**Electronic weld head actuator: product brief**

**Who needs it**
- We supply resistance-welding equipment to builders of assembly machines, who fit our heads into their own stations.
- They weld small parts and need a programmable electrode force that follows the joint as it collapses.

**Performance**
- Stroke 25.4 mm; approach speed up to 762 mm/s.
- Force at the electrode: 31 N continuous, 9 to 89 N for welding, and a 222 N follow-up pulse for 10 ms, reached within 1 ms.
- 15 welds a minute, each with 0.4 s at full weld force and one pulse.
- Electrode holder and strap weigh 0.2 kg.
- Works with the shaft hanging down or lying flat.
- With power cut, a hanging shaft retracts and stays up.
- Position read to 2.5 µm.
- The electrode turns by no more than 0.1° under 0.2 N·m from the strap.

**Size and mass**
- Heads stand side by side at 60 mm pitch.
- At most 125 mm across the other way, and 340 mm long when retracted, without the cable's plug.
- At most 7 kg.

**Must fit**
- Stand: four 1/4-20 screws on 101.6 x 31.75 mm, on one broad and one narrow side.
- Electrode holders with a 12.7 mm bore, 25 mm deep, which need a stop.
- Weld strap's terminal block: two 6-32 screws, 28.6 mm apart. Block and holder bring their own insulation.
- Our control: one two-wire output from a 480 V DC bus, 2 A continuous and 13 A for 10 ms, plus regulated 5 V. Its single cable ends in an MS size 20 plug with 14 contacts.

**Environment and service**
- Indoors, with weld grit in the air.
- Housing no hotter than 93 °C when bolted to the stand.
- Touchable metal earthed through the cable; continuity test to IEC 60204-1.
- Parts that wear by flexing are replaced without dismantling the drive.

**Volume and cost**
- 300 a year.
- Factory cost at most USD 2,400; tooling at most USD 5,000 in all.

## Design

**What the weld asks of the drive**

1. **Moving mass.** I budget 0.55 kg for the slide: shaft 0.26 kg (127 mm² x 259.5 mm of steel), coil 0.20 kg, the rest 0.09 kg. With the holder, 0.75 kg weighs 7.4 N. Reaching 762 mm/s in half the stroke takes 0.762² / (2 x 0.0127) = 23 m/s², or 17 N. The weld forces therefore size the motor.

2. **Direct drive.** A 5 mm ball screw would make 222 N from 0.2 N·m. But a rotor of 5 x 10⁻⁶ kg·m² acts through it like (2π / 0.005)² x 5 x 10⁻⁶ = 7.9 kg, ten times the slide and holder. It could not follow a collapsing joint as well, and screw friction would hide the force. A linear motor makes force directly from current, and suits the control's two-wire output.

3. **The coil moves.** A fixed coil would need no flexing lead and would cool better. The two magnets would then move instead, at 310 g against the coil's 195 g, and would pull sideways toward the steel housing. I accept the lead.

4. **Motor on the shaft's axis.** Beside the shaft, with at least 34 mm offset, the motor would load bushings 146 mm apart with 238 x 34 / 146 = 55 N. The chosen ones carry 40 N. So the shaft runs through the magnets, in non-magnetic 316 stainless.

**A motor inside 50.8 mm**

5. **Steel body as return iron.** Bright bar of 4 x 2 in gives both outside sizes as bought and fits the 60 mm pitch. An aluminium housing would be lighter but would need a separate steel sleeve. The 45.3 mm bore leaves 2.75 mm above and, beside the side cover's recess, only 2 mm below, so the flux returns mostly through the corners. At full remanence, 883 mm² x 1.16 T through the 602 mm² on the outer side alone is 1.7 T.

6. **Coil length.** Two opposed halves, each 42 mm long, keep each 4 mm pole ring under its own half for the whole stroke, with 5 mm to spare at home and 7.6 mm at the end. The winding is 142 m of 0.425 mm wire: 17.3 Ω cold, about 27 Ω at 165 °C.

7. **Force against current.** I estimate 18.5 N/A at home, 22.2 in the middle and 20.1 at the end, hot; this is still to be tested.
   - Continuous, hanging, at the end: 31 + 15.5 (spring) − 7.4 = 39 N, or 2 A.
   - Weld, lying, at home: 89 + 3.2 = 92.2 N, or 5 A.
   - Pulse, lying, at home: 222 + 3.2 = 225 N, or 12.2 A. 13 A x 27 Ω = 351 V, which leaves bus voltage for the current's rise.

8. **Heat.** 2² x 27.2 = 109 W leaves mainly across 0.35 mm of air to the bore. The stand must carry it on. I expect a mean of 165 °C and a hot spot near 203 °C, so the wire is class 220. A sensor under the hotter front half trips at 208 °C, and one in the plate at 91 °C. The former is PPS, which insulates and takes no eddy currents.

**Up without power, straight without a spline**

9. **Long, soft spring.** It stretches 42 mm at home: 0.23 N/mm gives 9.6 N there and 15.5 N at the end. With only 10 mm of initial stretch, the same 9.6 N would grow to 34 N and use most of the motor's continuous force. Its 50 mm offset loads each bushing with 15.5 x 50 / 146 = 5.3 N. Lying flat, it would leave only 2 x 18.5 − 9.6 = 27 N of the 31 N continuous at home, and 40 − 15.5 = 24.5 N at the end. Heads that lie flat therefore get a softer one, with 33 coils as well but of 0.6 mm wire instead of 0.8 mm: 0.067 N/mm and 48 mm of stretch give 3.2 N at home and 4.9 N at the end. The model is drawn with the spring for hanging and can take either.

10. **Bushings.** Their polymer balls need no hardened shaft and pass no current. One sits in the nose; the other spans plate and core stem, and so centres the core.

11. **Roller on an arm.** A 624 bearing rolls in a hardened track 55 mm from the shaft, with 0.03 mm of play: 0.03°. A ball spline would cost more and need a special shaft.

12. **Stops.** FKM rings stand 26 mm of travel apart. Each gives 2 mm before the slide seats flat.

**Reading position and getting current aboard**

13. **Scale on the shaft.** A glass scale with 30 mm of measuring length passes a fixed 2.5 µm readhead. Dowels set the holder and the readhead's bracket, so nothing is adjusted by eye.

14. **Flex lead.** Five PTFE cores, side by side and 1.4 mm thick, roll at 14 mm radius in the side pocket. A plug at each end and an earth screw on the arm let the lead be changed there.

15. **Rear end.** Receptacle, board and readhead all stand on the plate. The cover carries no wires.

**Making 300 a year within USD 5,000 of tooling**

- Body, plate, carrier, arm, scale holder, sensor bracket: milled. The body's pocket opens on one broad face, leaving the opposite face for the stand.
- Cover: 3003 aluminium, deep drawn on a drawing shop's stock 4 x 2 in tools. New tools would consume the budget; the stock ones fix the cover's section.
- Former: turned from PPS-GF40 bar, its 0.6 mm wall backed by a plug. A mould isn't justified.
- Shaft: bought ground; only a ring groove, notch, flat, cross-hole and end chamfers are cut.
- Stem, nut, pole rings, dust shield, stud, posts: turned.
- Guide: milled, case hardened, ground. Keeper: laser cut, then treated likewise.
- Side cover and bearing cap: laser cut. Strap bracket: sawn angle. Lead clamps: milled laminate. Bumpers: die-cut.
- Bought: coil, magnets, bushings, roller, encoder, sensors, connectors, fasteners. Both springs are coiled and the board etched to order.

**Assembly, with the magnets in mind**

1. Fit dowels, front bumper, front bushing, dust shield and oil wick to the body.
2. Bond coil, sensor and socket to the former. Join it to carrier and shaft, and slide this group in from the rear.
3. Build the core on its stem; join it to plate, rear bushing and cap.
4. Lower this over the shaft, which guides it against the magnets' pull, and bolt it.
5. Through the side pocket, fit guide, fixed lead clamp, arm with roller, then keeper. Connect the lead to the slide.
6. Fit scale, readhead, thermistor, board and wired receptacle in the open.
7. Plug in the lead, hook up the spring for hanging or for lying flat, and close both covers. Add shaft ring and strap bracket.
8. Calibrate force along the stroke.

Service: lead and spring come out through the side cover. Oil reaches the front bushing through a felt wick; the rear one has no oil way, so its maker must confirm that grease from assembly lasts.

**Check against the brief**

- Stroke: met, 26 mm between bumpers for 25.4 mm, if the pair is at most 0.6 mm too thick.
- 762 mm/s: met by calculation; 17 N for acceleration and at most 15.5 N of spring make 33 N, against 37 N at 2 A.
- 31 N continuous: hanging, to be tested at 2 A; 40 − 15.5 + 7.4 = 32 N at the end leaves 1 N for friction. If that isn't enough, the coil needs more turns. Lying, to be tested at 2 A with the softer spring: 2 x 18.5 − 3.2 = 34 N at home, and 40 − 4.9 = 35 N at the end. This spring can't hold up a hanging shaft, so turning a head means changing its spring and calibrating its force again.
- 9 to 89 N: to be tested; 5 A at most. Friction decides the low end.
- 222 N pulse and 1 ms rise: to be tested; 12.2 of 13 A is a thin margin, and the winding's inductance must be worked out for the rise.
- 15 welds a minute: to be tested. Lying, weld and pulse average √(5² x 0.1 + 12.2² x 0.0025) = 1.7 A, and the approach against the spring adds to this.
- Retraction without power: to be tested. Only 2.2 N is left at home for friction and the lead; if they take more, the spring must be stiffer.
- 2.5 µm: met by the readhead.
- Turning: to be tested. The roller's play gives 0.03°, 0.04 mm of clearance in the bushings up to 0.04°, and shaft twist 0.01°, of the 0.1° allowed.
- Pitch: met, 50.8 of 60 mm. Width: met, 110.1 of 125 mm over the strap screws. Length: met, 301 of 340 mm.
- Mass: met, about 3.1 kg of body and 2.2 kg of other parts, with 5.9 kg specified and 7 kg allowed.
- Stand, strap block and plug: met, with the brief's threads, hole pitches and 14 contacts. Holder: met, 26.3 mm of shaft ahead of the stop ring for its 25 mm.
- Control supply: **missed** on the stated ratings, and still to be tested; 5 A for 0.4 s lies between the two, but makes 5² x 0.4 = 10 A²s against 13² x 0.01 = 1.7 A²s for the allowed peak. Before any head is released, the buyer must confirm that the control can give 5 A for 0.4 s for the 89 N weld, plus the 12.2 A pulse, every 4 s, or fit a larger amplifier. The model still has only the stated ratings.
- 93 °C: to be tested; it depends on the stand, whose share of the 109 W has to be calculated. The winding's front half runs hottest, as it passes the core and partly faces the side window.
- Grit: to be tested; the shield leaves a 0.15 mm gap, and the cover up to 0.4 mm round the receptacle's screws, which needs a gasket that isn't in the model yet.
- Earthing: to be tested; the side cover's screws must bear on bare metal, like the cover's.
- Flexing parts replaceable: met through the side cover, with the motor left closed; at 60 mm pitch the head comes off the stand first.
- 300 a year: not shown yet. Six a week suits processes without dedicated moulds or dies for castings, but their hours are still to be added up.
- Cost and tooling: not costed; both limits need quotes before release. Stock bar, stock drawing tools and the turned former serve them.

design.py (build123d, millimetres) builds the pieces and their assembly, and ends with product, the parts list, where each made piece names the folder of its shop programs. Its other words: bodies: what moves as one, the first standing still; joins: how the copies of a body hold; joints: a tree, each at 0 in the pose drawn; stops: copies that meet at the end of a range; couples: gears, screws, belts and cables; springs: their two ends; cables: drawn only; order: each copy with the way it comes from, and how far; show: about six seconds of the product at work; yearly: how many are made in a year; spec: the ratings, loads, sizes and flows of such a product; drives: what moves each axis; tools: tool points with their payload. Part 1 of 2:

FILE: design.py
"""Electronic weld head, in-line model: a moving-coil actuator with 25.4 mm of stroke.

x runs along the shaft toward the work, from the body's rear face. Round pieces are built about their own z.
"""
import math
from collections import namedtuple

from build123d import *


def polar(radius, degrees):
    return radius * math.cos(math.radians(degrees)), radius * math.sin(math.radians(degrees))


# ---- Threads: inch where the user's parts go on, metric inside
Screw = namedtuple("Screw", "d pitch core clear")
M3 = Screw(3, 0.5, 2.5, 3.4)
M4 = Screw(4, 0.7, 3.3, 4.5)
UNC6 = Screw(3.5, 0.794, 2.7, 3.8)  # 6-32 UNC
UNC14 = Screw(6.35, 1.27, 5.1, 6.7)  # 1/4-20 UNC
TAP_LEAD = 2  # pitches drilled beyond a blind thread
RELIEF_W, RELIEF_DEEP = 1.5, 0.45  # groove behind a turned thread
DEEP = {"mount": 7, "bracket": 10, "plate": 12, "shield": 6, "lid": 5.5, "post": 7.5, "clamp": 5.6, "fittings": 7.5, "cover": 5.5,
        "stem": 10, "arm": 9, "stud": 7.7, "guide": 5.5, "keeper": 6.5}  # depth of each blind thread
SINK_D, SINK_HOLE, SINK_HEAD = 6.3, 3.9, 5.6  # seat of the DIN 965 M3 cross-head countersunk screws
LEAD_IN, BREAK = 0.5, 0.3  # chamfers

# ---- Dowels: the drilled size, and the reamed sizes for a press and for a slip fit
Dowel = namedtuple("Dowel", "d pilot tight slip")
DOWEL3, DOWEL4 = Dowel(3, 2.8, 2.98, 3.02), Dowel(4, 3.8, 3.98, 4.02)
DOWEL_ROOM, DOWEL_SLOT = 1, 0.6  # the drill goes deeper than the reamer; the second dowel of a pair lies in a slot, so much longer than wide

# ---- Body
LENGTH, WIDTH, HEIGHT = 156, 101.6, 50.8
EDGE, NOSE_EDGE = 2, 1
STEP_W, STEP_DEEP = 35.5, 8.3
STEP_X = LENGTH - STEP_DEEP
SHAFT_Y, SHAFT_Z = 23, HEIGHT / 2
STROKE, OVERRUN = 25.4, 0.6  # the overrun keeps the full stroke free when the bumpers are thick
TRAVEL = STROKE + OVERRUN
MOUNT_LONG, MOUNT_SHORT = 101.6, 31.75  # the stand's 4 x 1-1/4 in pattern of 1/4-20 screws
MOUNT_X, MOUNT_Y, MOUNT_MOUTH = 27.8, -36.3, 6.7
BROAD_HOLES = [(MOUNT_X + i * MOUNT_LONG, MOUNT_Y + j * MOUNT_SHORT) for i in (0, 1) for j in (0, 1)]
NARROW_HOLES = [(MOUNT_X + i * MOUNT_LONG, SHAFT_Z + j * MOUNT_SHORT / 2) for i in (0, 1) for j in (-1, 1)]
OIL_AT, OIL_D, OIL_DEEP = (134, 15.3), 5.5, 23
OIL_GROOVE_X, OIL_GROOVE_W, OIL_GROOVE_D = 136, 4, 24  # takes the oil round to the bushing's port
WICK_D, WICK_L, WICK_DEEP = 5.8, 5, 14  # felt plug that keeps weld grit out
GUIDE_SCREW_X, GUIDE_SCREW_PITCH, GUIDE_SCREW_Y = 11.8, 95.25, -33.9
GUIDE_SCREWS = [(GUIDE_SCREW_X + i * GUIDE_SCREW_PITCH, GUIDE_SCREW_Y) for i in (0, 1)]
GUIDE_BORE_D, GUIDE_BORE_DEEP = 6, 4.3
BORE_D, BORE_DEEP = 45.3, 122  # motor bore; the winding's heat crosses the air gap to its wall
POCKET_X, POCKET_Y, POCKET_DEEP, POCKET_R = (4, 141), (-38.5, -5), 31, 6.5  # side pocket
WINDOW_X, WINDOW_Y, WINDOW_DEEP, WINDOW_R = (74, 123), 14.5, 20, 4.5  # the arm's way into the bore
PLUG_WAY_X, PLUG_WAY_Y, PLUG_WAY_DEEP = (WINDOW_X[0], 112), 5.5, 36  # the winding plug's way into the bore
LANE_X, LANE_PLAY, LANE_DEEP, LANE_R = (62, POCKET_X[1]), 0.2, 38, POCKET_R  # lane for the flex lead's loop
LID_X, LID_Y, LID_T, LID_R, LID_PLAY = (2, 144), (-47, 17), 1.5, 6.5, 0.3  # side cover
LID_SCREWS = [(19, -42.5), (69, -42.5), (119, -42.5), (19, 3), (69, 3), (128, 3)]
LEAD_Y, LEAD_Z, SOCKET_HOLE_D = -14, 21, 16  # way of the flex lead, and the coil socket's hole in body and plate

# ---- Intermediate plate
PLATE_T = 13.7
SPIGOT_L, SPIGOT_PLAY = 12.3, 0.2
PLATE_BACK = -PLATE_T - SPIGOT_L
RECESS_DEEP = 15  # room for the coil's rear end
PLATE_SCREWS = [(i * 43.5, SHAFT_Z + j * 18.4) for i in (-1, 1) for j in (-1, 1)]
DOWELS, DOWEL_L = [(3, 6.5), (-44, SHAFT_Z)], 16
DOWEL_LINE = math.degrees(math.atan2(DOWELS[1][1] - DOWELS[0][1], DOWELS[1][0] - DOWELS[0][0]))
EARTH_AT = (-9, 7)
PROBE_AT, PROBE_D, PROBE_L, PROBE_HOLE, PROBE_DEEP = (-5, 44.7), 3, 20, 3.1, 22  # thermistor

# ---- Cover and receptacle
COVER_L, COVER_R, SEAM = 77, 5.5, 0.3
COVER_T = 1.5
COVER_END = -PLATE_T - SEAM - COVER_L
COVER_SCREW_X, COVER_SCREW_Y = -20.3, -34
COVER_SCREWS = [(COVER_SCREW_Y, 1), (COVER_SCREW_Y, -1), (-COVER_SCREW_Y, -1)]  # y and side
RECEPTACLE_Y = -9
SHELL_D, SHELL_PITCH, SHELL_L, SHELL_PLAY = 31.75, 1.411, 19.05, 0.45  # MS3102 shell size 20, 1-1/4-18 UNEF
FLANGE_W, FLANGE_T, FLANGE_HOLES, FLANGE_HOLE_D = 38.1, 3.2, 29.4, 3.3  # MS3102 size 20 flange
BACK_D, BACK_L, CUP_D, CUP_L, PIN_D, PIN_L, MATING_D, MATING_DEEP = 28.5, 10, 2.6, 5, 1.6, 12, 27, 14.5
PILLAR_L, PILLAR_HOLE_D = 60, 6.5  # the receptacle stands on pillars, and its screws' heads in holes of the cover
PILLARS = [(RECEPTACLE_Y + i * FLANGE_HOLES / 2, SHAFT_Z + j * FLANGE_HOLES / 2) for i in (-1, 1) for j in (-1, 1)]
FLANGE_X = PLATE_BACK - PILLAR_L - FLANGE_T
CONTACTS = [*(polar(9, 36 * k) for k in range(10)), *(polar(3.6, 45 + 90 * k) for k in range(4))]

# ---- Strap bracket: 1 x 1 x 3/16 in angle
# It only bears the weld strap's terminal block. Block and electrode holder bring their own insulation, so no weld current enters the head
ANGLE_LEG, ANGLE_T, ANGLE_L = 25.4, 4.76, 38.1
ANGLE_Y, ANGLE_Z = -49.8, 29.75  # outer face, and middle of its length
BUTTON_PITCH, BUTTON_AT, STRAP_PITCH, STRAP_AT = 25.4, 14.3, 28.6, 14.8  # holes: along the angle, and from its heel
BUTTON_HOLES, STRAP_HOLES = ([-pitch / 2, pitch / 2] for pitch in (BUTTON_PITCH, STRAP_PITCH))
BUTTON_L, STRAP_SCREW_L, STRAP_GAP = 12.7, 9.5, 6  # the strap screws stand out to take the terminal block
BUTTON_THROUGH = STEP_X - POCKET_X[1] + POCKET_R
LOCK_D, LOCK_BORE, LOCK_T, LOCK_SPLIT, LOCK_NECK, LOCK_ANGLE = 6.35, 2.9, 0.8, 0.5, 1, 150

# ---- Shaft and bushings
SHAFT_D, SHAFT_OUT, SHAFT_EDGE = 12.7, 36.5, 0.6
SHAFT_BACK = -67
SHAFT_L = LENGTH + SHAFT_OUT - SHAFT_BACK
FLAT_AT, FLAT_L = -3, 5  # the scale holder's dowel lies on this flat and against its shoulder
RING_X, RING_T, RING_GROOVE_D, RING_GROOVE_W, RING_ANGLE = 165.2, 0.9, 11.9, 1, 185  # 1/2 in external retaining ring
BUSH_D, BUSH_L, BUSH_PLAY = 22.225, 31.75, 0.04  # 1/2 x 7/8 x 1-1/4 in ball bushing
BUSH_GROOVE_AT, BUSH_GROOVE_W, BUSH_GROOVE_D, BUSH_PORT_D = 3.6, 1.2, 20.85, 1.5
BUSH_RING_D, BUSH_RING_T, BUSH_RING_GAP = 25.4, 1.1, 3
SHIELD_D, SHIELD_T, SHIELD_BORE, SHIELD_PCD, SHIELD_PLAY = 42, 6.5, 13, 33, 0.3
SHIELD_STEPS = [(BUSH_RING_D + 1, BUSH_RING_T), (22.3, 5.2)]  # room for the ring, and the pilot on the bushing's nose that centres the shaft's gap
SHIELD_X = LENGTH - SHIELD_T
SHIELD_SCREWS = [polar(SHIELD_PCD / 2, angle) for angle in (0, 120, 240)]
BUSH_NOSE = BUSH_GROOVE_AT + BUSH_GROOVE_W
CAP_D, CAP_T, CAP_BORE, CAP_PCD, CAP_PLAY, CAP_SUNK = 38, 2, 14, 29, 0.3, 2.2  # sunk in the plate, clear of the scale holder
CAP_X = PLATE_BACK + CAP_SUNK
CAP_SCREWS = [polar(CAP_PCD / 2, angle) for angle in (60, 120, 240, 300)]

# ---- Motor, laid out rearward from the front bumper
# Each bumper can give 2 mm; then the slide seats flat on the shaft's axis, with roller, arm and scale holder still free
BUMPER_D, BUMPER_BORE, BUMPER_T, BUMPER_SEAT, BUMPER_SEAT_D = 34, 24, 5, 3, 35
BUMPER_X = BORE_DEEP + BUMPER_SEAT - BUMPER_T
CARRIER_D, CARRIER_T, SLIT_W = 40, 12, 1
CARRIER_X = BUMPER_X - TRAVEL - CARRIER_T
PINCH_AT, PINCH_SEAT, PINCH_BORE_D, PINCH_THREAD = 7.7, 8.5, 7.6, 14.5
NOTCH_AT, NOTCH_W = 5.6, 5  # the pinch bolt passes through this notch
CARRIER_DOWEL_L = 20  # sets the carrier's place and angle on the shaft
CARRIER_SLIT_END = -11
VENT_AT, VENT_D = (0, -11), 5  # through carrier and former, so that the air in front of the core doesn't damp the stroke
FORMER_SCREWS = [polar(14.3, angle) for angle in (22.5, 112.5, -112.5, -22.5)]
CORE_D, TUBE_D, TUBE_BORE, NUT_PITCH = 37.2, 16, 13.2, 0.75
POLE_T, MAGNET_T, POLE_PLAY, MAGNET_PLAY = 4, 21, 0.05, 0.1
NUT_D, NUT_T, NUT_SLOT_W, NUT_SLOT_DEEP, NUT_THREAD_L = 23, 3, 3, 1, 5
AIR = 0.4
FORMER_BORE, FORMER_WALL, FLOOR_T = CORE_D + 2 * AIR, 0.6, 6
FORMER_D, COIL_GLUE = FORMER_BORE + 2 * FORMER_WALL, 0.1
COIL_BORE, COIL_D, HALF_L, COIL_GAP, COIL_NECK_D = FORMER_D + COIL_GLUE, 44.6, 42, 4, 42
COIL_L = 2 * HALF_L + COIL_GAP
FORMER_TAIL, FORMER_EDGE, FORMER_PILOT = 1, 0.2, 12.75
FORMER_L = FORMER_TAIL + COIL_L + FLOOR_T
FORMER_X = CARRIER_X - FORMER_L
POLE_FRONT = CARRIER_X - FLOOR_T - BUMPER_T
CORE_X = POLE_FRONT - 2 * (POLE_T + MAGNET_T)
STEM_BODY_L = CORE_X + RECESS_DEEP
STEM_L = POLE_FRONT + NUT_T + RECESS_DEEP
STEM_SEAT = CAP_X + BUSH_L + RECESS_DEEP

# ---- Winding socket, potted in the former's floor within the coil's diameter, and winding sensor
INLET_W, INLET_T, INLET_L, INLET_MOUTH, INLET_PLAY, INLET_PLUG_OUT = 17, 4.5, 9, -20.5, 0.1, 7.5
INLET_X = CARRIER_X - INLET_T / 2
SEAT_R, POT_END, POT_W, POT_DEEP, POT_R = 1.5, -8.5, 26, 3, 3  # the socket's seat, and the room for the soldered joints
WAY_AT, WAY_W, WAY_ANGLE = 21, 2.5, -147  # the notch that passes the winding's ends
# The sensor lies in a slot through the former's wall, bonded under the front half of the winding where that runs hottest
SENSOR_L, SENSOR_W, SENSOR_T, SENSOR_IN, SENSOR_ANGLE, SENSOR_SLOT_AT, SENSOR_WIRES = 18, 2, 0.5, 16, 144, 18.8, 3  # its wires leave so many degrees apart
SENSOR_X = CARRIER_X - FLOOR_T - SENSOR_IN

# ---- Anti-rotation arm, roller and guide
ARM_ROOT_Y, ARM_END_Y, ARM_Z, ARM_T, ARM_EDGE = 13, -28.5, 10, 8, 1
ARM_X = CARRIER_X + CARRIER_T / 2
ARM_SCREW_Y, ARM_SCREW_X = 9, (-3, 3)
ARM_EARTH_AT, ARM_EARTH_Y = 2, 2
ROLLER_D, ROLLER_BORE, ROLLER_W, ROLLER_RING_D, ROLLER_RACE_D, ROLLER_PLAY = 13, 4, 5, 6.9, 7.1, 0.03  # bearing 624
ROLLER_AT, ROLLER_Z = 2.2, ARM_Z + ARM_T / 2
BOSS_D, BOSS_L = 6.5, 1
STUD_HEAD_T, STUD_THREAD_L, STUD_JOURNAL = 2.5, 6.5, 4.7
SLOT_W, SLOT_DEEP = 1, 1
GUIDE_X, GUIDE_L, GUIDE_Y, GUIDE_W, GUIDE_R = 8, 127, -33.5, 9, 2
GUIDE_GAP = ROLLER_D + ROLLER_PLAY
GUIDE_Z = ROLLER_Z + ROLLER_D / 2 - GUIDE_GAP
GUIDE_H = POCKET_DEEP - GUIDE_Z
KEEPER_L, KEEPER_T, KEEPER_LAP, RACE_R = 62, 2.8, 8, 1
KEEPER_AT = GUIDE_L - KEEPER_L / 2
KEEPER_HOLES = [-(KEEPER_L - KEEPER_LAP) / 2, (KEEPER_L - KEEPER_LAP) / 2]
RACE_L = KEEPER_L - 2 * KEEPER_LAP

# ---- Return spring: 0.23 N/mm, 9.6 N at home and 15.5 N at the stroke's end, against 7.4 N of slide and holder
LIES_FLAT = False  # True draws the softer spring of a head that lies flat: 0.067 N/mm, 3.2 N at home and 4.9 N at the stroke's end
SPRING_Y, SPRING_Z, SPRING_D, SPRING_WIRE, SPRING_COILS, EYE_D = -23.5, 7.5, 9, 0.6 if LIES_FLAT else 0.8, 33, 7
EYE_L = EYE_D - SPRING_WIRE
SPRING_FREE = (SPRING_COILS + 1) * SPRING_WIRE + 2 * EYE_L
POST_D, POST_HEAD_D, POST_NECK_D, POST_NECK_W, POST_HEAD_T, POST_THREAD_L = 6, 5, 3, 1.6, 2, 6  # the eyes pass over the heads
FIXED_POST_X, ARM_POST_AT = 8, -3
ARM_POST_REACH, FIXED_POST_REACH = ARM_Z - SPRING_Z, POCKET_DEEP - SPRING_Z
HOOK = POST_NECK_D / 2 + SPRING_WIRE  # how far each eye reaches past its post's axis
SPRING_L = ARM_X + ARM_POST_AT - FIXED_POST_X + 2 * HOOK

# ---- Flex lead and its clamps: five cores side by side, which roll on a radius of ten times their thickness
LEAD_D, LEAD_CORES, LEAD_SQUEEZE = 1.4, 5, 0.1
CLAMP_L, CLAMP_T, CLAMP_SIDE, CLAMP_EAR, CLAMP_SCREW_AT, CLAMP_TONGUE, CLAMP_R = 12, 3.5, 5, 12, 8, 14, 3.5
GROOVE_W, GROOVE_DEEP = LEAD_CORES * LEAD_D + 0.2, LEAD_D - LEAD_SQUEEZE
FIXED_CLAMP_X = 100
LANE_Y = (LEAD_Y - CLAMP_EAR - LANE_PLAY, LEAD_Y + CLAMP_SIDE + LANE_PLAY)
SOCKET_W, SOCKET_H, SOCKET_L, SOCKET_OUT, SOCKET_PLAY, SOCKET_WEB, COIL_PLUG_OUT = 10, 7, 17, 10, 0.2, 2, 8  # Micro-Fit, 3 x 2 poles
SOCKET_PITCH, SOCKET_POLE, SOCKET_RELIEF = 3, 2.5, 2
CATCH, CATCH_AT, LATCH_W, LATCH_T, LATCH_PLAY = 0.6, 6, 3.4, 1, 0.1

# ---- Encoder and board
HEAD_X, HEAD_L, HEAD_H, HEAD_T, HEAD_GAP, HEAD_SCREWS, HEAD_THREAD = -58, 21, 12.7, 6, 1.5, (-7, 7), 5
SCALE_L, SCALE_W, SCALE_T, SCALE_SEAT, SCALE_SEAT_W = 32, 6, 1.1, 0.5, 6.1
HEAD_WINDOW = 5
SCALE_X = HEAD_X - TRAVEL / 2
HOLDER_H, HOLDER_FACE, HOLDER_END, TONGUE_T, HOLDER_R = 18, -10, 15, 2.5, 3.5
HOLDER_SCREW_AT, HOLDER_SLIT_END = 10.5, 0
HOLDER_DOWEL_AT, HOLDER_DOWEL_L = (FLAT_L - DOWEL3.d / 2, FLAT_AT - DOWEL3.slip / 2), 16
TONGUE_AT = SCALE_X - SHAFT_BACK
HOLDER_T = TONGUE_AT + SCALE_L / 2
HEAD_BACK_Y = SHAFT_Y + HOLDER_FACE + SCALE_SEAT - SCALE_T - HEAD_GAP - HEAD_T
UPRIGHT_L, UPRIGHT_T, UPRIGHT_H, HEAD_SEAT, HEAD_PLAY = 43, 4, 22, 1, 0.05
FOOT_Y, FOOT_T = -5.5, 6
FOOT_SCREWS = [(-2.4, SHAFT_Z + j * 4) for j in (-1, 1)]
FOOT_DOWELS, FOOT_DOWEL_L, FOOT_DOWEL_OUT, FOOT_DOWEL_HOLE = [(2, SHAFT_Z + j * 7.5) for j in (-1, 1)], 10, 4, 4.5
BOARD_Y, BOARD_T, BOARD_R = -38, 1.6, 1.5
BOARD_HALF = [(10, 14), (1, 14), (1, 22), (-10, 22), (-10, 10.5), (-16.5, 10.5)]  # notched for the plate's screws and the pillars
BOARD_CORNERS = [*BOARD_HALF, *((u, -v) for u, v in reversed(BOARD_HALF))]
BOARD_HOLES, BOARD_HOLE_D = [(6, -10), (6, 10), (-12.5, 0)], 3.2
STANDOFF_L, STANDOFF_FLATS, STANDOFF_STUD, STANDOFF_THREAD = 12, 5.5, 6, 7
STANDOFFS = [(BOARD_Y - u, SHAFT_Z + v) for u, v in BOARD_HOLES]
BOARD_X = PLATE_BACK - STANDOFF_L
HEADER_PITCH, HEADER_W, HEADER_H, HEADER_MATED, PLUG_GRIP = 1.25, 3.2, 4.2, 5.7, 0.04  # PicoBlade
HEADERS = {"J1": (12, (-6.5, 0), 90), "J2": (5, (-4.5, -19.3), 0), "J3": (2, (-4.5, 19.3), 0)}  # poles, place on the board, angle

BASE = (Align.CENTER, Align.CENTER, Align.MIN)
TOP = (Align.CENTER, Align.CENTER, Align.MAX)
FRONT, REAR, UP, DOWN, NEAR, FAR = (1, 0, 0), (-1, 0, 0), (0, 0, 1), (0, 0, -1), (0, -1, 0), (0, 1, 0)

# ---- Wiring
SIGNAL_D, HEAD_CABLE_D, TAIL_D = 1, 2.5, 0.5
BEND = 3.2  # radius of a fixed wire's bends, in diameters
LUG_T, LUG_REACH, LUG_BARREL, RING_LUG_L, RING_LUG_D = 0.8, 5.6, 8, 7.5, 2.8
FAN_X, RAMP_X, DROP_X = 79, (76, 68), (40, 26)  # where the flex lead turns up to the winding plug, leaves its lane, and drops to the coil plug
SWAY_X, TURN_X, CROSS_X, HEAD_CABLE_X = (-36, -50), -50, -58, -65  # where the wires under the cover change lanes, turn back, and cross
HEAD_CABLE_WAY = [(8.9, 17.4), (10.8, 12.6), (10.8, 3)]  # y and z, round the pillar


def facing(point, way):
    """A place whose z points out of a face."""
    return Plane(point, x_dir=(0, 1, 0) if way[0] else (1, 0, 0), z_dir=way).location


def on_axis(x, u=0, w=0, way=FRONT):
    """A place on the shaft's axis, or u across and w above it."""
    return facing((x, SHAFT_Y + u, SHAFT_Z + w), way)


def blind(d, deep):
    Cylinder(d / 2, deep, align=TOP, mode=Mode.SUBTRACT)


def tapped(screw, deep):
    blind(screw.d, deep)
    blind(screw.core, deep + TAP_LEAD * screw.pitch)


def mouth(d, wide):
    """A 90 degree countersink from d to wide."""
    Cone(d / 2, wide / 2, (wide - d) / 2, align=TOP, mode=Mode.SUBTRACT)


def countersunk(deep):
    blind(SINK_HOLE, deep)
    mouth(SINK_HOLE, SINK_D)


def reamed(dowel, d, deep, room=DOWEL_ROOM):
    blind(d, deep)
    blind(dowel.pilot, deep + room)


def dowel_slot(dowel, deep, angle):
    """For the second dowel of a pair; it points at the first."""
    with Locations(Rot(Z=angle)):
        Box(DOWEL_SLOT, dowel.slip, deep, align=TOP, mode=Mode.SUBTRACT)
        with GridLocations(DOWEL_SLOT, 0, 2, 1):
            blind(dowel.slip, deep)


def span(a, b):
    """Middle and size of the rectangle that spans a along x and b along y."""
    return ((a[0] + a[1]) / 2, (b[0] + b[1]) / 2), (a[1] - a[0], b[1] - b[0])


def circles(part, d, z):
    return part.edges().filter_by(GeomType.CIRCLE).filter_by(lambda e: abs(e.radius - d / 2) < 1e-4 and abs(e.arc_center.Z - z) < 1e-4)


def housing_section(plane):
    with BuildSketch(plane) as section:
        Rectangle(WIDTH, HEIGHT, align=(Align.CENTER, Align.MIN))
        chamfer(section.vertices(), EDGE)
    return section.sketch


# ======================================================================== made pieces


def make_body():
    with BuildPart() as body:
        extrude(housing_section(Plane.YZ), LENGTH, dir=FRONT)
        chamfer(body.faces().sort_by(Axis.X)[-1].edges(), NOSE_EDGE)
        with Locations((STEP_X, -WIDTH / 2, 0)):
            Box(STEP_DEEP, STEP_W, HEIGHT, align=Align.MIN, mode=Mode.SUBTRACT)
        # Motor bore, bumper seat and bushing seat
        with Locations(on_axis(0, way=REAR)):
            blind(BORE_D, BORE_DEEP)
            mouth(BORE_D, BORE_D + 2 * LEAD_IN)
            blind(BUMPER_SEAT_D, BORE_DEEP + BUMPER_SEAT)
            blind(BUSH_D, LENGTH)
        with Locations(on_axis(OIL_GROOVE_X, way=REAR)):
            blind(OIL_GROOVE_D, OIL_GROOVE_W)
        with Locations(on_axis(LENGTH)):
            blind(SHIELD_D + SHIELD_PLAY, SHIELD_T)
        with Locations(on_axis(SHIELD_X)):
            mouth(BUSH_D, BUSH_D + 2 * BREAK)
            with Locations(*SHIELD_SCREWS):
                tapped(M3, DEEP["shield"])
        # Side pocket, its ways and the recess of their cover
        for xs, ys, deep, radius in ((LID_X, LID_Y, LID_T, LID_R), (POCKET_X, POCKET_Y, POCKET_DEEP, POCKET_R), (WINDOW_X, (POCKET_Y[0], WINDOW_Y), WINDOW_DEEP, WINDOW_R),
                                     (LANE_X, LANE_Y, LANE_DEEP, LANE_R), (PLUG_WAY_X, (LANE_Y[0], PLUG_WAY_Y), PLUG_WAY_DEEP, WINDOW_R)):
            middle, size = span(xs, ys)
            with BuildSketch(), Locations(middle):
                RectangleRounded(*size, radius)
            extrude(amount=deep, mode=Mode.SUBTRACT)
        with Locations(*[facing((x, y, LID_T), DOWN) for x, y in LID_SCREWS]):
            tapped(M3, DEEP["lid"])
            mouth(M3.d, SINK_HOLE)
        with Locations(facing((FIXED_POST_X, SPRING_Y, POCKET_DEEP), DOWN)):
            tapped(M4, DEEP["post"])
        with Locations(facing((FIXED_CLAMP_X, LEAD_Y - CLAMP_SCREW_AT, LANE_DEEP), DOWN)):
            tapped(M4, DEEP["clamp"])
        # Mounting holes of the broad and the narrow face
        with Locations(*[facing((x, y, HEIGHT), UP) for x, y in BROAD_HOLES], *[facing((x, -WIDTH / 2, z), NEAR) for x, z in NARROW_HOLES]):
            tapped(UNC14, DEEP["mount"])
            mouth(UNC14.d, MOUNT_MOUTH)
        with Locations((*OIL_AT, HEIGHT)):
            blind(OIL_D, OIL_DEEP)
        with Locations(*[(x, y, HEIGHT) for x, y in GUIDE_SCREWS]):
            blind(GUIDE_BORE_D, GUIDE_BORE_DEEP)
            blind(M3.clear, HEIGHT - POCKET_DEEP)
        with Locations(*[facing((STEP_X, ANGLE_Y + BUTTON_AT, ANGLE_Z + z), FRONT) for z in BUTTON_HOLES]):
            tapped(UNC14, DEEP["bracket"])
        with Locations(facing((STEP_X, ANGLE_Y + BUTTON_AT, ANGLE_Z + BUTTON_HOLES[0]), FRONT)):  # drilled on into the pocket
            blind(UNC14.core, BUTTON_THROUGH)
        # Rear face
        with Locations(*[facing((0, y, z), REAR) for y, z in PLATE_SCREWS]):
            tapped(M4, DEEP["plate"])
        with Locations(*[facing((0, y, z), REAR) for y, z in DOWELS]):
            reamed(DOWEL4, DOWEL4.tight, DOWEL_L / 2)
        with Locations(facing((0, LEAD_Y, LEAD_Z), REAR)):
            blind(SOCKET_HOLE_D, POCKET_X[0] + POCKET_R)
            mouth(SOCKET_HOLE_D, SOCKET_HOLE_D + 2 * LEAD_IN)
    return body.part


def make_side_cover():
    middle, (long, wide) = span(LID_X, LID_Y)
    with BuildPart() as lid:
        with BuildSketch():
            RectangleRounded(long - 2 * LID_PLAY, wide - 2 * LID_PLAY, LID_R - LID_PLAY)
        extrude(amount=LID_T)
        with Locations(*[facing((x - middle[0], y - middle[1], 0), DOWN) for x, y in LID_SCREWS]):
            countersunk(LID_T)
    return lid.part


def make_plate():
    inset = COVER_T + SPIGOT_PLAY
    with BuildPart() as plate:
        extrude(housing_section(Plane.YZ), PLATE_T, dir=REAR)
        # Spigot for the cover, and all within it
        with BuildSketch(Plane.YZ.offset(PLATE_BACK)), Locations((0, SHAFT_Z)):
            RectangleRounded(WIDTH - 2 * inset, HEIGHT - 2 * inset, COVER_R - inset)
        extrude(amount=SPIGOT_L)
        chamfer(plate.faces().sort_by(Axis.X)[0].edges(), LEAD_IN)
        with Locations(on_axis(0)):
            blind(BORE_D, RECESS_DEEP)
            mouth(BORE_D, BORE_D + 2 * LEAD_IN)
            blind(BUSH_D, -PLATE_BACK)
            with Locations(*CAP_SCREWS):
                blind(M3.clear, -PLATE_BACK)
        with Locations(on_axis(PLATE_BACK, way=REAR)):
            blind(CAP_D + CAP_PLAY, CAP_SUNK)
        with Locations(on_axis(CAP_X, way=REAR)):
            mouth(BUSH_D, BUSH_D + 2 * LEAD_IN)
        with Locations(*[facing((0, y, z), FRONT) for y, z in PLATE_SCREWS]):
            blind(M4.clear, -PLATE_BACK)
        with Locations(facing((0, *DOWELS[0]), FRONT)):
            reamed(DOWEL4, DOWEL4.slip, DOWEL_L / 2 + DOWEL_ROOM)
            mouth(DOWEL4.slip, DOWEL4.d + 2 * BREAK)
        with Locations(facing((0, *DOWELS[1]), FRONT)):
            dowel_slot(DOWEL4, DOWEL_L / 2 + DOWEL_ROOM, DOWEL_LINE)
        # The coil socket snaps into a web at the front face; the notch passes its catch
        with Locations(facing((PLATE_BACK, LEAD_Y, LEAD_Z), REAR)):
            blind(SOCKET_HOLE_D, -PLATE_BACK - SOCKET_WEB)
            mouth(SOCKET_HOLE_D, SOCKET_HOLE_D + 2 * LEAD_IN)
        with BuildSketch(Plane.YZ), Locations((LEAD_Y, LEAD_Z)):
            Rectangle(SOCKET_W + SOCKET_PLAY, SOCKET_H + SOCKET_PLAY)
            with GridLocations(SOCKET_W + SOCKET_PLAY, SOCKET_H + SOCKET_PLAY, 2, 2):
                Circle(SOCKET_RELIEF / 2)
            with Locations((0, -(SOCKET_H + SOCKET_PLAY) / 2)):
                SlotCenterToCenter(LATCH_W, SOCKET_RELIEF)
        extrude(amount=-SOCKET_WEB, mode=Mode.SUBTRACT)
        with Locations(facing((PLATE_BACK, *PROBE_AT), REAR)):
            blind(PROBE_HOLE, PROBE_DEEP)
        with Locations(*[facing((PLATE_BACK, y, z), REAR) for y, z in FOOT_DOWELS]):
            reamed(DOWEL3, DOWEL3.tight, FOOT_DOWEL_L - FOOT_DOWEL_OUT)
        with Locations(*[facing((PLATE_BACK, y, z), REAR) for y, z in [*STANDOFFS, *PILLARS, *FOOT_SCREWS, EARTH_AT]]):
            tapped(M3, DEEP["fittings"])
        with Locations(*[facing((COVER_SCREW_X, y, SHAFT_Z + side * (HEIGHT / 2 - inset)), (0, 0, side)) for y, side in COVER_SCREWS]):
            tapped(M3, DEEP["cover"])
            mouth(M3.d, SINK_HOLE)
    return plate.part


def make_cover():
    """A drawn can: closed end at z = 0, rim at z = COVER_L. It carries no wire, and passes over the receptacle one way round only."""
    with BuildPart() as cover:
        for inset, mode in ((0, Mode.ADD), (COVER_T, Mode.SUBTRACT)):
            with BuildPart(mode=mode) as can:
                with BuildSketch(Plane.XY.offset(inset)):
                    RectangleRounded(WIDTH - 2 * inset, HEIGHT - 2 * inset, COVER_R - inset)
                extrude(amount=COVER_L - inset)
                fillet(can.faces().sort_by(Axis.Z)[0].edges(), COVER_R - inset)
        with Locations(facing((RECEPTACLE_Y, 0, 0), DOWN)):
            blind(SHELL_D + SHELL_PLAY, COVER_T)
            with GridLocations(FLANGE_HOLES, FLANGE_HOLES, 2, 2):
                blind(PILLAR_HOLE_D, COVER_T)
        with Locations(*[facing((y, side * HEIGHT / 2, COVER_SCREW_X - COVER_END), (0, side, 0)) for y, side in COVER_SCREWS]):
            countersunk(COVER_T)
    return cover.part


def make_strap_bracket():
    """Heel on the z axis; one leg along x, the other along y."""
    with BuildPart() as bracket:
        with BuildSketch():
            Rectangle(ANGLE_LEG, ANGLE_T, align=Align.MIN)
            Rectangle(ANGLE_T, ANGLE_LEG, align=Align.MIN)
        extrude(amount=ANGLE_L / 2, both=True)
        with Locations(*[facing((0, BUTTON_AT, z), REAR) for z in BUTTON_HOLES]):
            blind(UNC14.clear, ANGLE_T)
        with Locations(*[facing((STRAP_AT, 0, z), NEAR) for z in STRAP_HOLES]):
            blind(UNC6.d, ANGLE_T)
    return bracket.part


def make_shaft():
    """Non-magnetic, as it runs through the magnets."""
    with BuildPart() as shaft:
        Cylinder(SHAFT_D / 2, SHAFT_L, align=BASE)
        chamfer(shaft.edges().filter_by(GeomType.CIRCLE), SHAFT_EDGE)
        with BuildSketch(Plane.XZ), Locations((RING_GROOVE_D / 2, RING_X - SHAFT_BACK)):
            Rectangle(SHAFT_D / 2, RING_GROOVE_W, align=Align.MIN)
        revolve(axis=Axis.Z, mode=Mode.SUBTRACT)
        with Locations((NOTCH_AT, 0, ARM_X - SHAFT_BACK)):
            Box(SHAFT_D, SHAFT_D, NOTCH_W, align=(Align.MIN, Align.CENTER, Align.CENTER), mode=Mode.SUBTRACT)
        with Locations(facing((0, SHAFT_D / 2, ARM_X - SHAFT_BACK), FAR)):  # for the carrier's dowel
            blind(DOWEL3.slip, SHAFT_D)
        with BuildSketch(Plane.XZ), Locations((FLAT_AT, FLAT_L)):
            RectangleRounded(SHAFT_D, 2 * FLAT_L, DOWEL3.d / 2, align=Align.MAX)
        extrude(amount=SHAFT_D, both=True, mode=Mode.SUBTRACT)
    return shaft.part


def make_dust_shield():
    with BuildPart() as shield:
        Cylinder(SHIELD_D / 2, SHIELD_T, align=BASE)
        chamfer(shield.edges().filter_by(GeomType.CIRCLE), BREAK)
        with Locations(facing((0, 0, 0), DOWN)):
            blind(SHIELD_BORE, SHIELD_T)
            for d, deep in SHIELD_STEPS:
                blind(d, deep)
        with Locations(*[(x, y, SHIELD_T) for x, y in SHIELD_SCREWS]):
            countersunk(SHIELD_T)
    return shield.part


def make_bearing_cap():
    with BuildPart() as cap:
        Cylinder(CAP_D / 2, CAP_T, align=BASE)
        Hole(CAP_BORE / 2)
        with Locations(*[facing((x, y, 0), DOWN) for x, y in CAP_SCREWS]):
            countersunk(CAP_T)
    return cap.part


def make_core_stem():
    with BuildPart() as stem:
        Cylinder(CORE_D / 2, STEM_BODY_L, align=BASE)
        Cylinder(TUBE_D / 2, STEM_L, align=BASE)
        chamfer(circles(stem, CORE_D, 0) + circles(stem, TUBE_D, STEM_L), LEAD_IN)
        with Locations(facing((0, 0, 0), DOWN)):
            blind(TUBE_BORE, STEM_L)
            blind(BUSH_D, STEM_SEAT)
            mouth(BUSH_D, BUSH_D + 2 * LEAD_IN)
            with Locations(*CAP_SCREWS):
                tapped(M3, DEEP["stem"])
    return stem.part


def make_pole_ring():
    with BuildPart() as pole:
        Cylinder(CORE_D / 2, POLE_T, align=BASE)
        Hole((TUBE_D + POLE_PLAY) / 2)
        chamfer(pole.edges().filter_by(GeomType.CIRCLE), LEAD_IN)
    return pole.part


def make_core_nut():
    with BuildPart() as nut:
        Cylinder(NUT_D / 2, NUT_T, align=BASE)
        chamfer(nut.edges().filter_by(GeomType.CIRCLE), BREAK)
        Hole(TUBE_D / 2)
        with Locations((0, 0, NUT_T)):  # for a tubular key
            Box(NUT_D, NUT_SLOT_W, NUT_SLOT_DEEP, align=TOP, mode=Mode.SUBTRACT)
    return nut.part


def make_bumper():
    with BuildPart() as bumper:
        Cylinder(BUMPER_D / 2, BUMPER_T, align=BASE)
        Hole(BUMPER_BORE / 2)
    return bumper.part


def make_former():
    """An insulator: it takes no eddy currents, and no metal touches the winding."""
    with BuildPart() as former:
        with BuildSketch(Plane.XZ):
            Rectangle(FORMER_D / 2, FORMER_L, align=Align.MIN)
            Rectangle(FORMER_BORE / 2, FORMER_L - FLOOR_T, align=Align.MIN, mode=Mode.SUBTRACT)
            with Locations((0, FORMER_L - FLOOR_T)):
                Rectangle(COIL_D / 2, FLOOR_T, align=Align.MIN)
        revolve(axis=Axis.Z)
        Hole(FORMER_PILOT / 2)
        with Locations(VENT_AT):
            Hole(VENT_D / 2)
        chamfer(circles(former, FORMER_BORE, 0) + circles(former, FORMER_D, 0), FORMER_EDGE)
        with Locations(*[facing((x, y, FORMER_L - FLOOR_T), DOWN) for x, y in FORMER_SCREWS]):
            countersunk(FLOOR_T)
        for end, wide, radius, deep in ((POT_END, POT_W, POT_R, POT_DEEP), (INLET_MOUTH + INLET_L, INLET_W + INLET_PLAY, SEAT_R, INLET_T)):
            with BuildSketch(Plane.XY.offset(FORMER_L)), Locations((end, 0)):
                RectangleRounded(COIL_D, wide, radius, align=(Align.MAX, Align.CENTER))
            extrude(amount=-deep, mode=Mode.SUBTRACT)
        with BuildSketch(Plane.XY.offset(FORMER_L)), Locations(Location(polar(WAY_AT + WAY_W, WAY_ANGLE), WAY_ANGLE)):
            SlotCenterToCenter(2 * WAY_W, WAY_W)
        extrude(amount=-FLOOR_T, mode=Mode.SUBTRACT)
        with BuildSketch(Plane((*polar(SENSOR_SLOT_AT, SENSOR_ANGLE), FORMER_L), x_dir=UP, z_dir=polar(1, SENSOR_ANGLE))):
            SlotCenterToCenter(2 * (FLOOR_T + SENSOR_IN), WAY_W)
        extrude(amount=COIL_D / 2 - SENSOR_SLOT_AT, mode=Mode.SUBTRACT)
    return former.part


def make_carrier():
    seat = (ARM_ROOT_Y - SHAFT_Y, ARM_Z + ARM_T - SHAFT_Z)
    with BuildPart() as carrier:
        with BuildSketch():
            Circle(CARRIER_D / 2)
            with Locations(seat):
                Rectangle(CARRIER_D, CARRIER_D, align=Align.MAX, mode=Mode.SUBTRACT)
        extrude(amount=CARRIER_T)
        Hole(SHAFT_D / 2)
        chamfer(circles(carrier, SHAFT_D, 0) + circles(carrier, SHAFT_D, CARRIER_T), BREAK)
        with Locations(*FORMER_SCREWS):
            Hole(M3.d / 2)
        with Locations(VENT_AT):
            Hole(VENT_D / 2)
        with Locations(facing((PINCH_AT, CARRIER_D / 2, CARRIER_T / 2), FAR)):
            blind(PINCH_BORE_D, CARRIER_D / 2 - PINCH_SEAT)
            blind(M4.clear, CARRIER_D / 2)
            blind(M4.d, CARRIER_D / 2 + PINCH_THREAD)
            blind(M4.core, CARRIER_D)
        with Locations(facing((0, CARRIER_D / 2, CARRIER_T / 2), FAR)):
            blind(DOWEL3.tight, CARRIER_D / 2)
        with Locations(*[facing((ARM_SCREW_Y - SHAFT_Y, seat[1], CARRIER_T / 2 + x), NEAR) for x in ARM_SCREW_X]):
            tapped(M3, DEEP["arm"])
        with Locations((CARRIER_SLIT_END, 0)):
            Box(CARRIER_D, SLIT_W, CARRIER_T, align=(Align.MIN, Align.CENTER, Align.MIN), mode=Mode.SUBTRACT)
    return carrier.part


def make_arm():
    """Root at y = 0, underside at z = 0."""
    reach = ARM_ROOT_Y - ARM_END_Y
    with BuildPart() as arm:
        Box(CARRIER_T, reach, ARM_T, align=(Align.CENTER, Align.MAX, Align.MIN))
        chamfer(arm.faces().sort_by(Axis.Y)[-1].edges().sort_by(Axis.Z)[-1], ARM_EDGE)
        chamfer(arm.faces().sort_by(Axis.Z)[0].edges().filter_by(Axis.Y), ARM_EDGE)  # the flex lead passes these edges
        with Locations(facing((ROLLER_AT, -reach - BOSS_L, ARM_T / 2), NEAR)):
            Cylinder(BOSS_D / 2, BOSS_L, align=TOP)
            tapped(M4, DEEP["stud"])
        with Locations(*[(x, ARM_SCREW_Y - ARM_ROOT_Y) for x in ARM_SCREW_X]):
            Hole(M3.clear / 2)
        with Locations((ARM_POST_AT, SPRING_Y - ARM_ROOT_Y), (ARM_EARTH_AT, ARM_EARTH_Y - ARM_ROOT_Y)):
            Hole(M3.d / 2)
        with Locations((0, LEAD_Y + CLAMP_SCREW_AT - ARM_ROOT_Y)):
            Hole(M4.d / 2)
    return arm.part


def make_roller_stud():
    """The head bears on z = 0."""
    with BuildPart() as stud:
        with BuildSketch(Plane.XZ):
            Rectangle(BOSS_D / 2, STUD_HEAD_T, align=Align.MIN)
            Rectangle(ROLLER_BORE / 2, ROLLER_W + STUD_THREAD_L, align=(Align.MIN, Align.MAX))
            with Locations((M4.d / 2 - RELIEF_DEEP, -STUD_JOURNAL)):
                Rectangle(BOSS_D, RELIEF_W, align=(Align.MIN, Align.MAX), mode=Mode.SUBTRACT)
        revolve(axis=Axis.Z)
        chamfer(circles(stud, M4.d, -ROLLER_W - STUD_THREAD_L), LEAD_IN)
        with Locations((0, 0, STUD_HEAD_T)):
            Box(BOSS_D, SLOT_W, SLOT_DEEP, align=TOP, mode=Mode.SUBTRACT)
    return stud.part


def make_guide():
    """Rear end at x = 0, the keeper's seat at z = 0."""
    with BuildPart() as guide:
        with BuildSketch():
            RectangleRounded(GUIDE_L, GUIDE_W, GUIDE_R, align=(Align.MIN, Align.CENTER))
        extrude(amount=GUIDE_H)
        with BuildSketch(Plane.XZ), Locations((KEEPER_AT, 0)):
            RectangleRounded(RACE_L, 2 * GUIDE_GAP, RACE_R)
        extrude(amount=GUIDE_W, both=True, mode=Mode.SUBTRACT)
        with Locations(*[(x - GUIDE_X, y - GUIDE_Y, GUIDE_H) for x, y in GUIDE_SCREWS]):
            tapped(M3, DEEP["guide"])
        with Locations(*[facing((KEEPER_AT + x, 0, 0), DOWN) for x in KEEPER_HOLES]):
            tapped(M3, DEEP["keeper"])
    return guide.part


def make_keeper():
    with BuildPart() as keeper:
        with BuildSketch():
            RectangleRounded(KEEPER_L, GUIDE_W, GUIDE_R)
            with Locations(*[(x, 0) for x in KEEPER_HOLES]):
                Circle(M3.clear / 2, mode=Mode.SUBTRACT)
        extrude(amount=KEEPER_T)
    return keeper.part


def spring_post(reach, screw):
    """Its shoulder bears on z = 0; the spring's eye lies in the neck at z = reach."""
    high = reach + POST_NECK_W / 2 + POST_HEAD_T
    with BuildPart() as post:
        with BuildSketch(Plane.XZ):
            Rectangle(POST_D / 2, reach, align=Align.MIN)
            Rectangle(POST_HEAD_D / 2, high, align=Align.MIN)
            Rectangle(screw.d / 2, POST_THREAD_L, align=(Align.MIN, Align.MAX))
            with Locations((POST_NECK_D / 2, reach)):
                Rectangle(POST_D, POST_NECK_W, align=(Align.MIN, Align.CENTER), mode=Mode.SUBTRACT)
            with Locations((screw.d / 2 - RELIEF_DEEP, 0)):
                Rectangle(POST_D, RELIEF_W, align=(Align.MIN, Align.MAX), mode=Mode.SUBTRACT)
        revolve(axis=Axis.Z)
        chamfer(circles(post, screw.d, -POST_THREAD_L), LEAD_IN)
        with Locations((0, 0, high)):
            Box(POST_D, SLOT_W, SLOT_DEEP, align=TOP, mode=Mode.SUBTRACT)
    return post.part


def make_arm_post():
    return spring_post(ARM_POST_REACH, M3)


def make_fixed_post():
    return spring_post(FIXED_POST_REACH, M4)


def make_return_spring():
    """The coils are drawn as a tube; at each end the wire crosses over into a reduced eye."""
    with BuildPart() as spring:
        with Locations((0, 0, EYE_L)):
            Cylinder(SPRING_D / 2, SPRING_L - 2 * EYE_L, align=BASE)
        Hole(SPRING_D / 2 - SPRING_WIRE)
        with Locations((0, 0, EYE_L), (0, 0, SPRING_L - EYE_D)):
            Box(SPRING_D - SPRING_WIRE, SPRING_WIRE / 2, SPRING_WIRE, align=BASE)
        with Locations((0, 0, EYE_D / 2), (0, 0, SPRING_L - EYE_D / 2)):
            Torus(EYE_L / 2, SPRING_WIRE / 2, rotation=(90, 0, 0))
    return spring.part


def make_lead_clamp():
    """The lead lies in the groove; the tongue bears and guides its straight run."""
    with BuildPart() as clamp:
        with BuildSketch() as plan:
            with Locations((-CLAMP_L / 2, CLAMP_SIDE)):
                Rectangle(CLAMP_L, CLAMP_SIDE + CLAMP_EAR, align=(Align.MIN, Align.MAX))
                Rectangle(CLAMP_L + CLAMP_TONGUE, 2 * CLAMP_SIDE, align=(Align.MIN, Align.MAX))
            fillet(plan.vertices().sort_by_distance((CLAMP_L / 2, -CLAMP_SIDE))[0], CLAMP_R)
        extrude(amount=CLAMP_T)
        with Locations((CLAMP_TONGUE / 2, 0)):
            Box(CLAMP_L + CLAMP_TONGUE, GROOVE_W, GROOVE_DEEP, align=BASE, mode=Mode.SUBTRACT)
        with Locations((0, -CLAMP_SCREW_AT)):
            Hole(M4.clear / 2)
    return clamp.part

def make_scale_holder():
    """Bore along x, which starts at the shaft's rear end."""
    with BuildPart() as holder:
        with BuildSketch() as plan:
            with Locations((0, HOLDER_FACE)):
                Rectangle(HOLDER_T, HOLDER_END - HOLDER_FACE, align=Align.MIN)
            with Locations((TONGUE_AT, HOLDER_FACE)):
                Rectangle(SCALE_L, TONGUE_T, align=(Align.CENTER, Align.MIN))
            fillet(plan.vertices().sort_by_distance((0, HOLDER_FACE + TONGUE_T))[0], HOLDER_R)
        extrude(amount=HOLDER_H / 2, both=True)
        with Locations((TONGUE_AT, HOLDER_FACE, 0)):
            Box(SCALE_L, 2 * SCALE_SEAT, SCALE_SEAT_W, mode=Mode.SUBTRACT)
        with Locations(facing((HOLDER_T, 0, 0), FRONT)):
            blind(SHAFT_D, HOLDER_T + HOLDER_R)
            mouth(SHAFT_D, SHAFT_D + 2 * BREAK)
        with Locations((HOLDER_T / 2, HOLDER_SCREW_AT, HOLDER_H / 2)):
            blind(M3.clear, HOLDER_H / 2)
            blind(M3.d, HOLDER_H)
        with Locations(HOLDER_DOWEL_AT):
            Hole(DOWEL3.tight / 2)
        with Locations((0, HOLDER_SLIT_END, 0)):
            Box(HOLDER_T, HOLDER_END, SLIT_W, align=(Align.MIN, Align.MIN, Align.CENTER), mode=Mode.SUBTRACT)
    return holder.part


def make_sensor_bracket():
    """The foot lies on z = 0, and the readhead's seat is x = 0. y is the height above the shaft."""
    screws, dowels = ([(HEAD_BACK_Y - y, z - SHAFT_Z, 0) for y, z in holes] for holes in (FOOT_SCREWS, FOOT_DOWELS))
    with BuildPart() as bracket:
        with BuildSketch(Plane.XZ), Locations((-HEAD_SEAT, 0)):
            Rectangle(HEAD_SEAT + HEAD_BACK_Y - FOOT_Y, FOOT_T, align=Align.MIN)
            Rectangle(HEAD_SEAT + UPRIGHT_T, UPRIGHT_L, align=Align.MIN)
        extrude(amount=UPRIGHT_H / 2, both=True)
        Box(2 * HEAD_SEAT, HEAD_H + HEAD_PLAY, UPRIGHT_L, align=(Align.MAX, Align.CENTER, Align.MIN), mode=Mode.SUBTRACT)
        with Locations(*[facing((UPRIGHT_T, 0, PLATE_BACK - HEAD_X + x), FRONT) for x in HEAD_SCREWS]):
            countersunk(UPRIGHT_T)
        with Locations(*[facing(at, DOWN) for at in screws]):
            blind(M3.clear, FOOT_T)
        with Locations(facing(dowels[0], DOWN)):
            reamed(DOWEL3, DOWEL3.slip, FOOT_DOWEL_HOLE, DOWEL_ROOM / 2)
            mouth(DOWEL3.slip, DOWEL3.d + 2 * BREAK)
        with Locations(facing(dowels[1], DOWN)):
            dowel_slot(DOWEL3, FOOT_DOWEL_HOLE, 90)
    return bracket.part


def make_interface_board():
    with BuildPart() as board:
        with BuildSketch() as plan:
            Polygon(*BOARD_CORNERS, align=None)
            fillet(plan.vertices(), BOARD_R)
            with Locations(*BOARD_HOLES):
                Circle(BOARD_HOLE_D / 2, mode=Mode.SUBTRACT)
        extrude(amount=BOARD_T)
    return board.part


# ======================================================================== bought pieces


def hex_socket(top, across, deep):
    with BuildSketch(Plane.XY.offset(top - deep)) as socket:
        RegularPolygon(across / 2, 6, major_radius=False)
    extrude(socket.sketch, deep, mode=Mode.SUBTRACT)


def shank(screw, long):
    with Locations((0, 0, -long)):
        Cone(screw.core / 2, screw.d / 2, (screw.d - screw.core) / 2, align=BASE)
    Cylinder(screw.d / 2, long - (screw.d - screw.core) / 2, align=TOP)


def cap_screw(screw, long):
    head, key = {M3: (5.5, 2.5), M4: (7, 3), UNC6: (5.75, 2.8)}[screw]
    with BuildPart() as part:
        Cylinder(head / 2, screw.d, align=BASE)
        chamfer(circles(part, head, screw.d), screw.d / 10)
        shank(screw, long)
        hex_socket(screw.d, key, 0.55 * screw.d)
    return part.part


def make_strap_screw():
    """The thread is rolled after the washer is on, and keeps it on the neck."""
    with BuildPart() as part:
        add(cap_screw(UNC6, STRAP_SCREW_L))
        with BuildSketch(Plane.XZ), Locations((UNC6.core / 2, 0)):
            Rectangle(UNC6.d, LOCK_NECK, align=(Align.MIN, Align.MAX))
        revolve(axis=Axis.Z, mode=Mode.SUBTRACT)
    return part.part


def button_screw(screw, long):
    head, high, key = {M3: (5.7, 1.65, 2), M4: (7.6, 2.2, 2.5), UNC14: (11.1, 3.35, 4)}[screw]
    with BuildPart() as part:
        with BuildSketch(Plane.XZ):
            with BuildLine():
                Polyline((0.65 * key, high), (0, high), (0, 0), (head / 2, 0), (head / 2, 0.2 * high))
                RadiusArc((0.65 * key, high), (head / 2, 0.2 * high), 0.55 * head)
            make_face()
        revolve(axis=Axis.Z)
        shank(screw, long)
        hex_socket(high, key, 0.65 * high)
    return part.part


def sunk_screw(long):
    """M3 with a cross recess; its top lies at z = 0."""
    land = (SINK_D - SINK_HEAD) / 2
    with BuildPart() as part:
        Cylinder(SINK_HEAD / 2, land, align=TOP)
        with Locations((0, 0, -land)):
            Cone(M3.d / 2, SINK_HEAD / 2, (SINK_HEAD - M3.d) / 2, align=TOP)
        shank(M3, long)
        with BuildSketch(Plane.XZ, Plane.YZ):
            Polygon((-1.6, 0), (-0.4, -1.6), (0.4, -1.6), (1.6, 0), align=None)
        extrude(amount=0.35, both=True, mode=Mode.SUBTRACT)
    return part.part


def ring(outer, bore, high, gap=0):
    with BuildPart() as part:
        Cylinder(outer / 2, high, align=BASE)
        Hole(bore / 2)
        if gap:
            Box(outer, gap, high, align=(Align.MIN, Align.CENTER, Align.MIN), mode=Mode.SUBTRACT)
    return part.part


def dowel_pin(dowel, long):
    with BuildPart() as pin:
        Cylinder(dowel.d / 2, long, align=BASE)
        chamfer(pin.edges().filter_by(GeomType.CIRCLE), dowel.d / 10)
    return pin.part


def make_coil():
    """One wire makes both halves; it changes its sense of winding in the neck. Both its ends leave at the top face."""
    with BuildPart() as coil:
        Cylinder(COIL_NECK_D / 2, COIL_L, align=BASE)
        with Locations((0, 0, 0), (0, 0, HALF_L + COIL_GAP)):
            Cylinder(COIL_D / 2, HALF_L, align=BASE)
        Hole(COIL_BORE / 2)
    return coil.part


def make_shaft_ring():
    """Tapered section; the lugs point along x."""
    with BuildPart() as clip:
        with BuildSketch():
            with Locations((-0.35, 0)):
                Circle(RING_GROOVE_D / 2 + 1.3)
            with PolarLocations(RING_GROOVE_D / 2 + 1.3, 2, -17, 68):
                Circle(1.6)
                Circle(0.6, mode=Mode.SUBTRACT)
            Circle(RING_GROOVE_D / 2, mode=Mode.SUBTRACT)
            Rectangle(SHAFT_D, 1.4, align=(Align.MIN, Align.CENTER), mode=Mode.SUBTRACT)
        extrude(amount=RING_T)
    return clip.part


def make_ball_bushing():
    with BuildPart() as bushing:
        Cylinder(BUSH_D / 2, BUSH_L, align=BASE)
        Hole((SHAFT_D + BUSH_PLAY) / 2)
        chamfer(bushing.edges().filter_by(GeomType.CIRCLE), LEAD_IN)
        with BuildSketch(Plane.XZ), Locations((BUSH_GROOVE_D / 2, BUSH_GROOVE_AT), (BUSH_GROOVE_D / 2, BUSH_L - BUSH_NOSE)):
            Rectangle(BUSH_D, BUSH_GROOVE_W, align=Align.MIN)
        revolve(axis=Axis.Z, mode=Mode.SUBTRACT)
        with Locations(facing((0, BUSH_D / 2, BUSH_L / 2), FAR)):
            blind(BUSH_PORT_D, BUSH_D / 2)
    return bushing.part


def make_oil_wick():
    with BuildPart() as wick:
        Cylinder(WICK_D / 2, WICK_L, align=BASE)
    return wick.part


def make_receptacle():
    """The flange's outer face lies on z = 0; the mating end points along z."""
    r, deep, turns = SHELL_D / 2, 0.55 * SHELL_PITCH, 11
    with BuildPart() as receptacle:
        with BuildSketch(Plane.XZ):
            Polygon((0, 0), (r, 0), (r, SHELL_L - deep), (r - deep, SHELL_L), (0, SHELL_L), align=None)
            with Locations(*[(r, SHELL_L - deep - (k + 0.55) * SHELL_PITCH) for k in range(turns)]):  # thread drawn as rings
                Polygon((0, 0.42 * SHELL_PITCH), (-deep, 0.1), (-deep, -0.1), (0, -0.42 * SHELL_PITCH), align=None, mode=Mode.SUBTRACT)
        revolve(axis=Axis.Z)
        with BuildSketch():
            RectangleRounded(FLANGE_W, FLANGE_W, 4)
            with GridLocations(FLANGE_HOLES, FLANGE_HOLES, 2, 2):
                Circle(FLANGE_HOLE_D / 2, mode=Mode.SUBTRACT)
        extrude(amount=-FLANGE_T)
        Cylinder(BACK_D / 2, FLANGE_T + BACK_L, align=TOP)
        # Mating room, key, pins and solder cups
        with Locations((0, 0, SHELL_L)):
            blind(MATING_D, MATING_DEEP)
        with Locations((0, MATING_D / 2, 0)):
            Box(2.2, 2.8, SHELL_L - 1, align=BASE)
        with Locations(*CONTACTS):
            Cylinder(PIN_D / 2, PIN_L, align=BASE)
            Cylinder(CUP_D / 2, FLANGE_T + BACK_L + CUP_L, align=TOP)
    return receptacle.part


def make_readhead():
    """Its back lies on z = 0; the window looks along z."""
    with BuildPart() as head:
        Box(HEAD_L, HEAD_H, HEAD_T, align=BASE)
        chamfer(head.edges().filter_by(Axis.Z), 1)
        with Locations((0, 0, HEAD_T)):
            Box(HEAD_WINDOW, SCALE_W, 0.4, align=TOP, mode=Mode.SUBTRACT)
        with Locations(*[facing((x, 0, 0), DOWN) for x in HEAD_SCREWS]):
            blind(M3.d, HEAD_THREAD)
    return head.part


def make_scale():
    with BuildPart() as glass:
        Box(SCALE_L, SCALE_W, SCALE_T, align=BASE)
    return glass.part


def make_thermistor():
    with BuildPart() as probe:
        Cylinder(PROBE_D / 2, PROBE_L, align=BASE)
        fillet(circles(probe, PROBE_D, PROBE_L), 1)
    return probe.part


def make_winding_sensor():
    """A foil strip, which takes the curve of the winding's bore. Its element lies at the tip, z = 0."""
    with BuildPart() as sensor:
        Cylinder(COIL_BORE / 2, SENSOR_L, align=BASE)
        Hole(COIL_BORE / 2 - SENSOR_T)
        Box(COIL_BORE, SENSOR_W, SENSOR_L, align=(Align.MIN, Align.CENTER, Align.MIN), mode=Mode.INTERSECT)
    return sensor.part


def standoff(long):
    with BuildPart() as part:
        with BuildSketch():
            RegularPolygon(STANDOFF_FLATS / 2, 6, major_radius=False)
        extrude(amount=long)
        shank(M3, STANDOFF_STUD)
        with Locations((0, 0, long)):
            blind(M3.d, STANDOFF_THREAD)
    return part.part


def header(poles):
    row = (poles - 1) * HEADER_PITCH
    with BuildPart() as part:
        Box(row + 3, HEADER_W, HEADER_H, align=BASE)
        with Locations((0, 0, HEADER_H)):
            Box(row + 2, HEADER_W - 1, HEADER_H - 1.2, align=TOP, mode=Mode.SUBTRACT)
            with Locations((0, -HEADER_W / 2)):  # key way
                Box(row, 2, HEADER_H - 1.2, align=TOP, mode=Mode.SUBTRACT)
    return part.part


def plug(poles):
    row = (poles - 1) * HEADER_PITCH
    with BuildPart() as part:
        with Locations((0, 0, HEADER_MATED)):
            Box(row + 3, HEADER_W, HEADER_MATED - HEADER_H, align=TOP)
            Box(row + 2 + PLUG_GRIP, HEADER_W - 1 + PLUG_GRIP, HEADER_MATED - 1.2, align=TOP)
            with Locations((0, -HEADER_W / 2 + 0.5)):  # key
                Box(row - 0.2, 1, HEADER_MATED - 1.2, align=TOP)
    return part.part


def make_coil_socket():
    """Panel mount, put in mouth first: its ears bear behind the web, and its barbs catch on z = 0."""
    with BuildPart() as socket:
        with Locations((0, 0, SOCKET_OUT)):
            Box(SOCKET_W, SOCKET_H, SOCKET_L, align=TOP)
        with Locations((0, 0, -SOCKET_WEB)):
            Box(SOCKET_W + 3, 4, 1.2, align=TOP)
        with BuildSketch(Plane.XZ):
            Polygon((-SOCKET_W / 2 - CATCH, 0), (SOCKET_W / 2 + CATCH, 0), (SOCKET_W / 2, 3), (-SOCKET_W / 2, 3), align=None)
        extrude(amount=2, both=True)
        with BuildSketch(Plane.YZ), Locations((SOCKET_H / 2, CATCH_AT)):  # catch for the plug's latch
            Polygon((0, 0), (CATCH, 0), (0, 4 * CATCH), align=None)
        extrude(amount=LATCH_W / 2, both=True)
        with Locations((0, 0, SOCKET_OUT)), GridLocations(SOCKET_PITCH, SOCKET_PITCH, 3, 2):
            Box(SOCKET_POLE, SOCKET_POLE, CATCH_AT + 0.5, align=TOP, mode=Mode.SUBTRACT)
    return socket.part
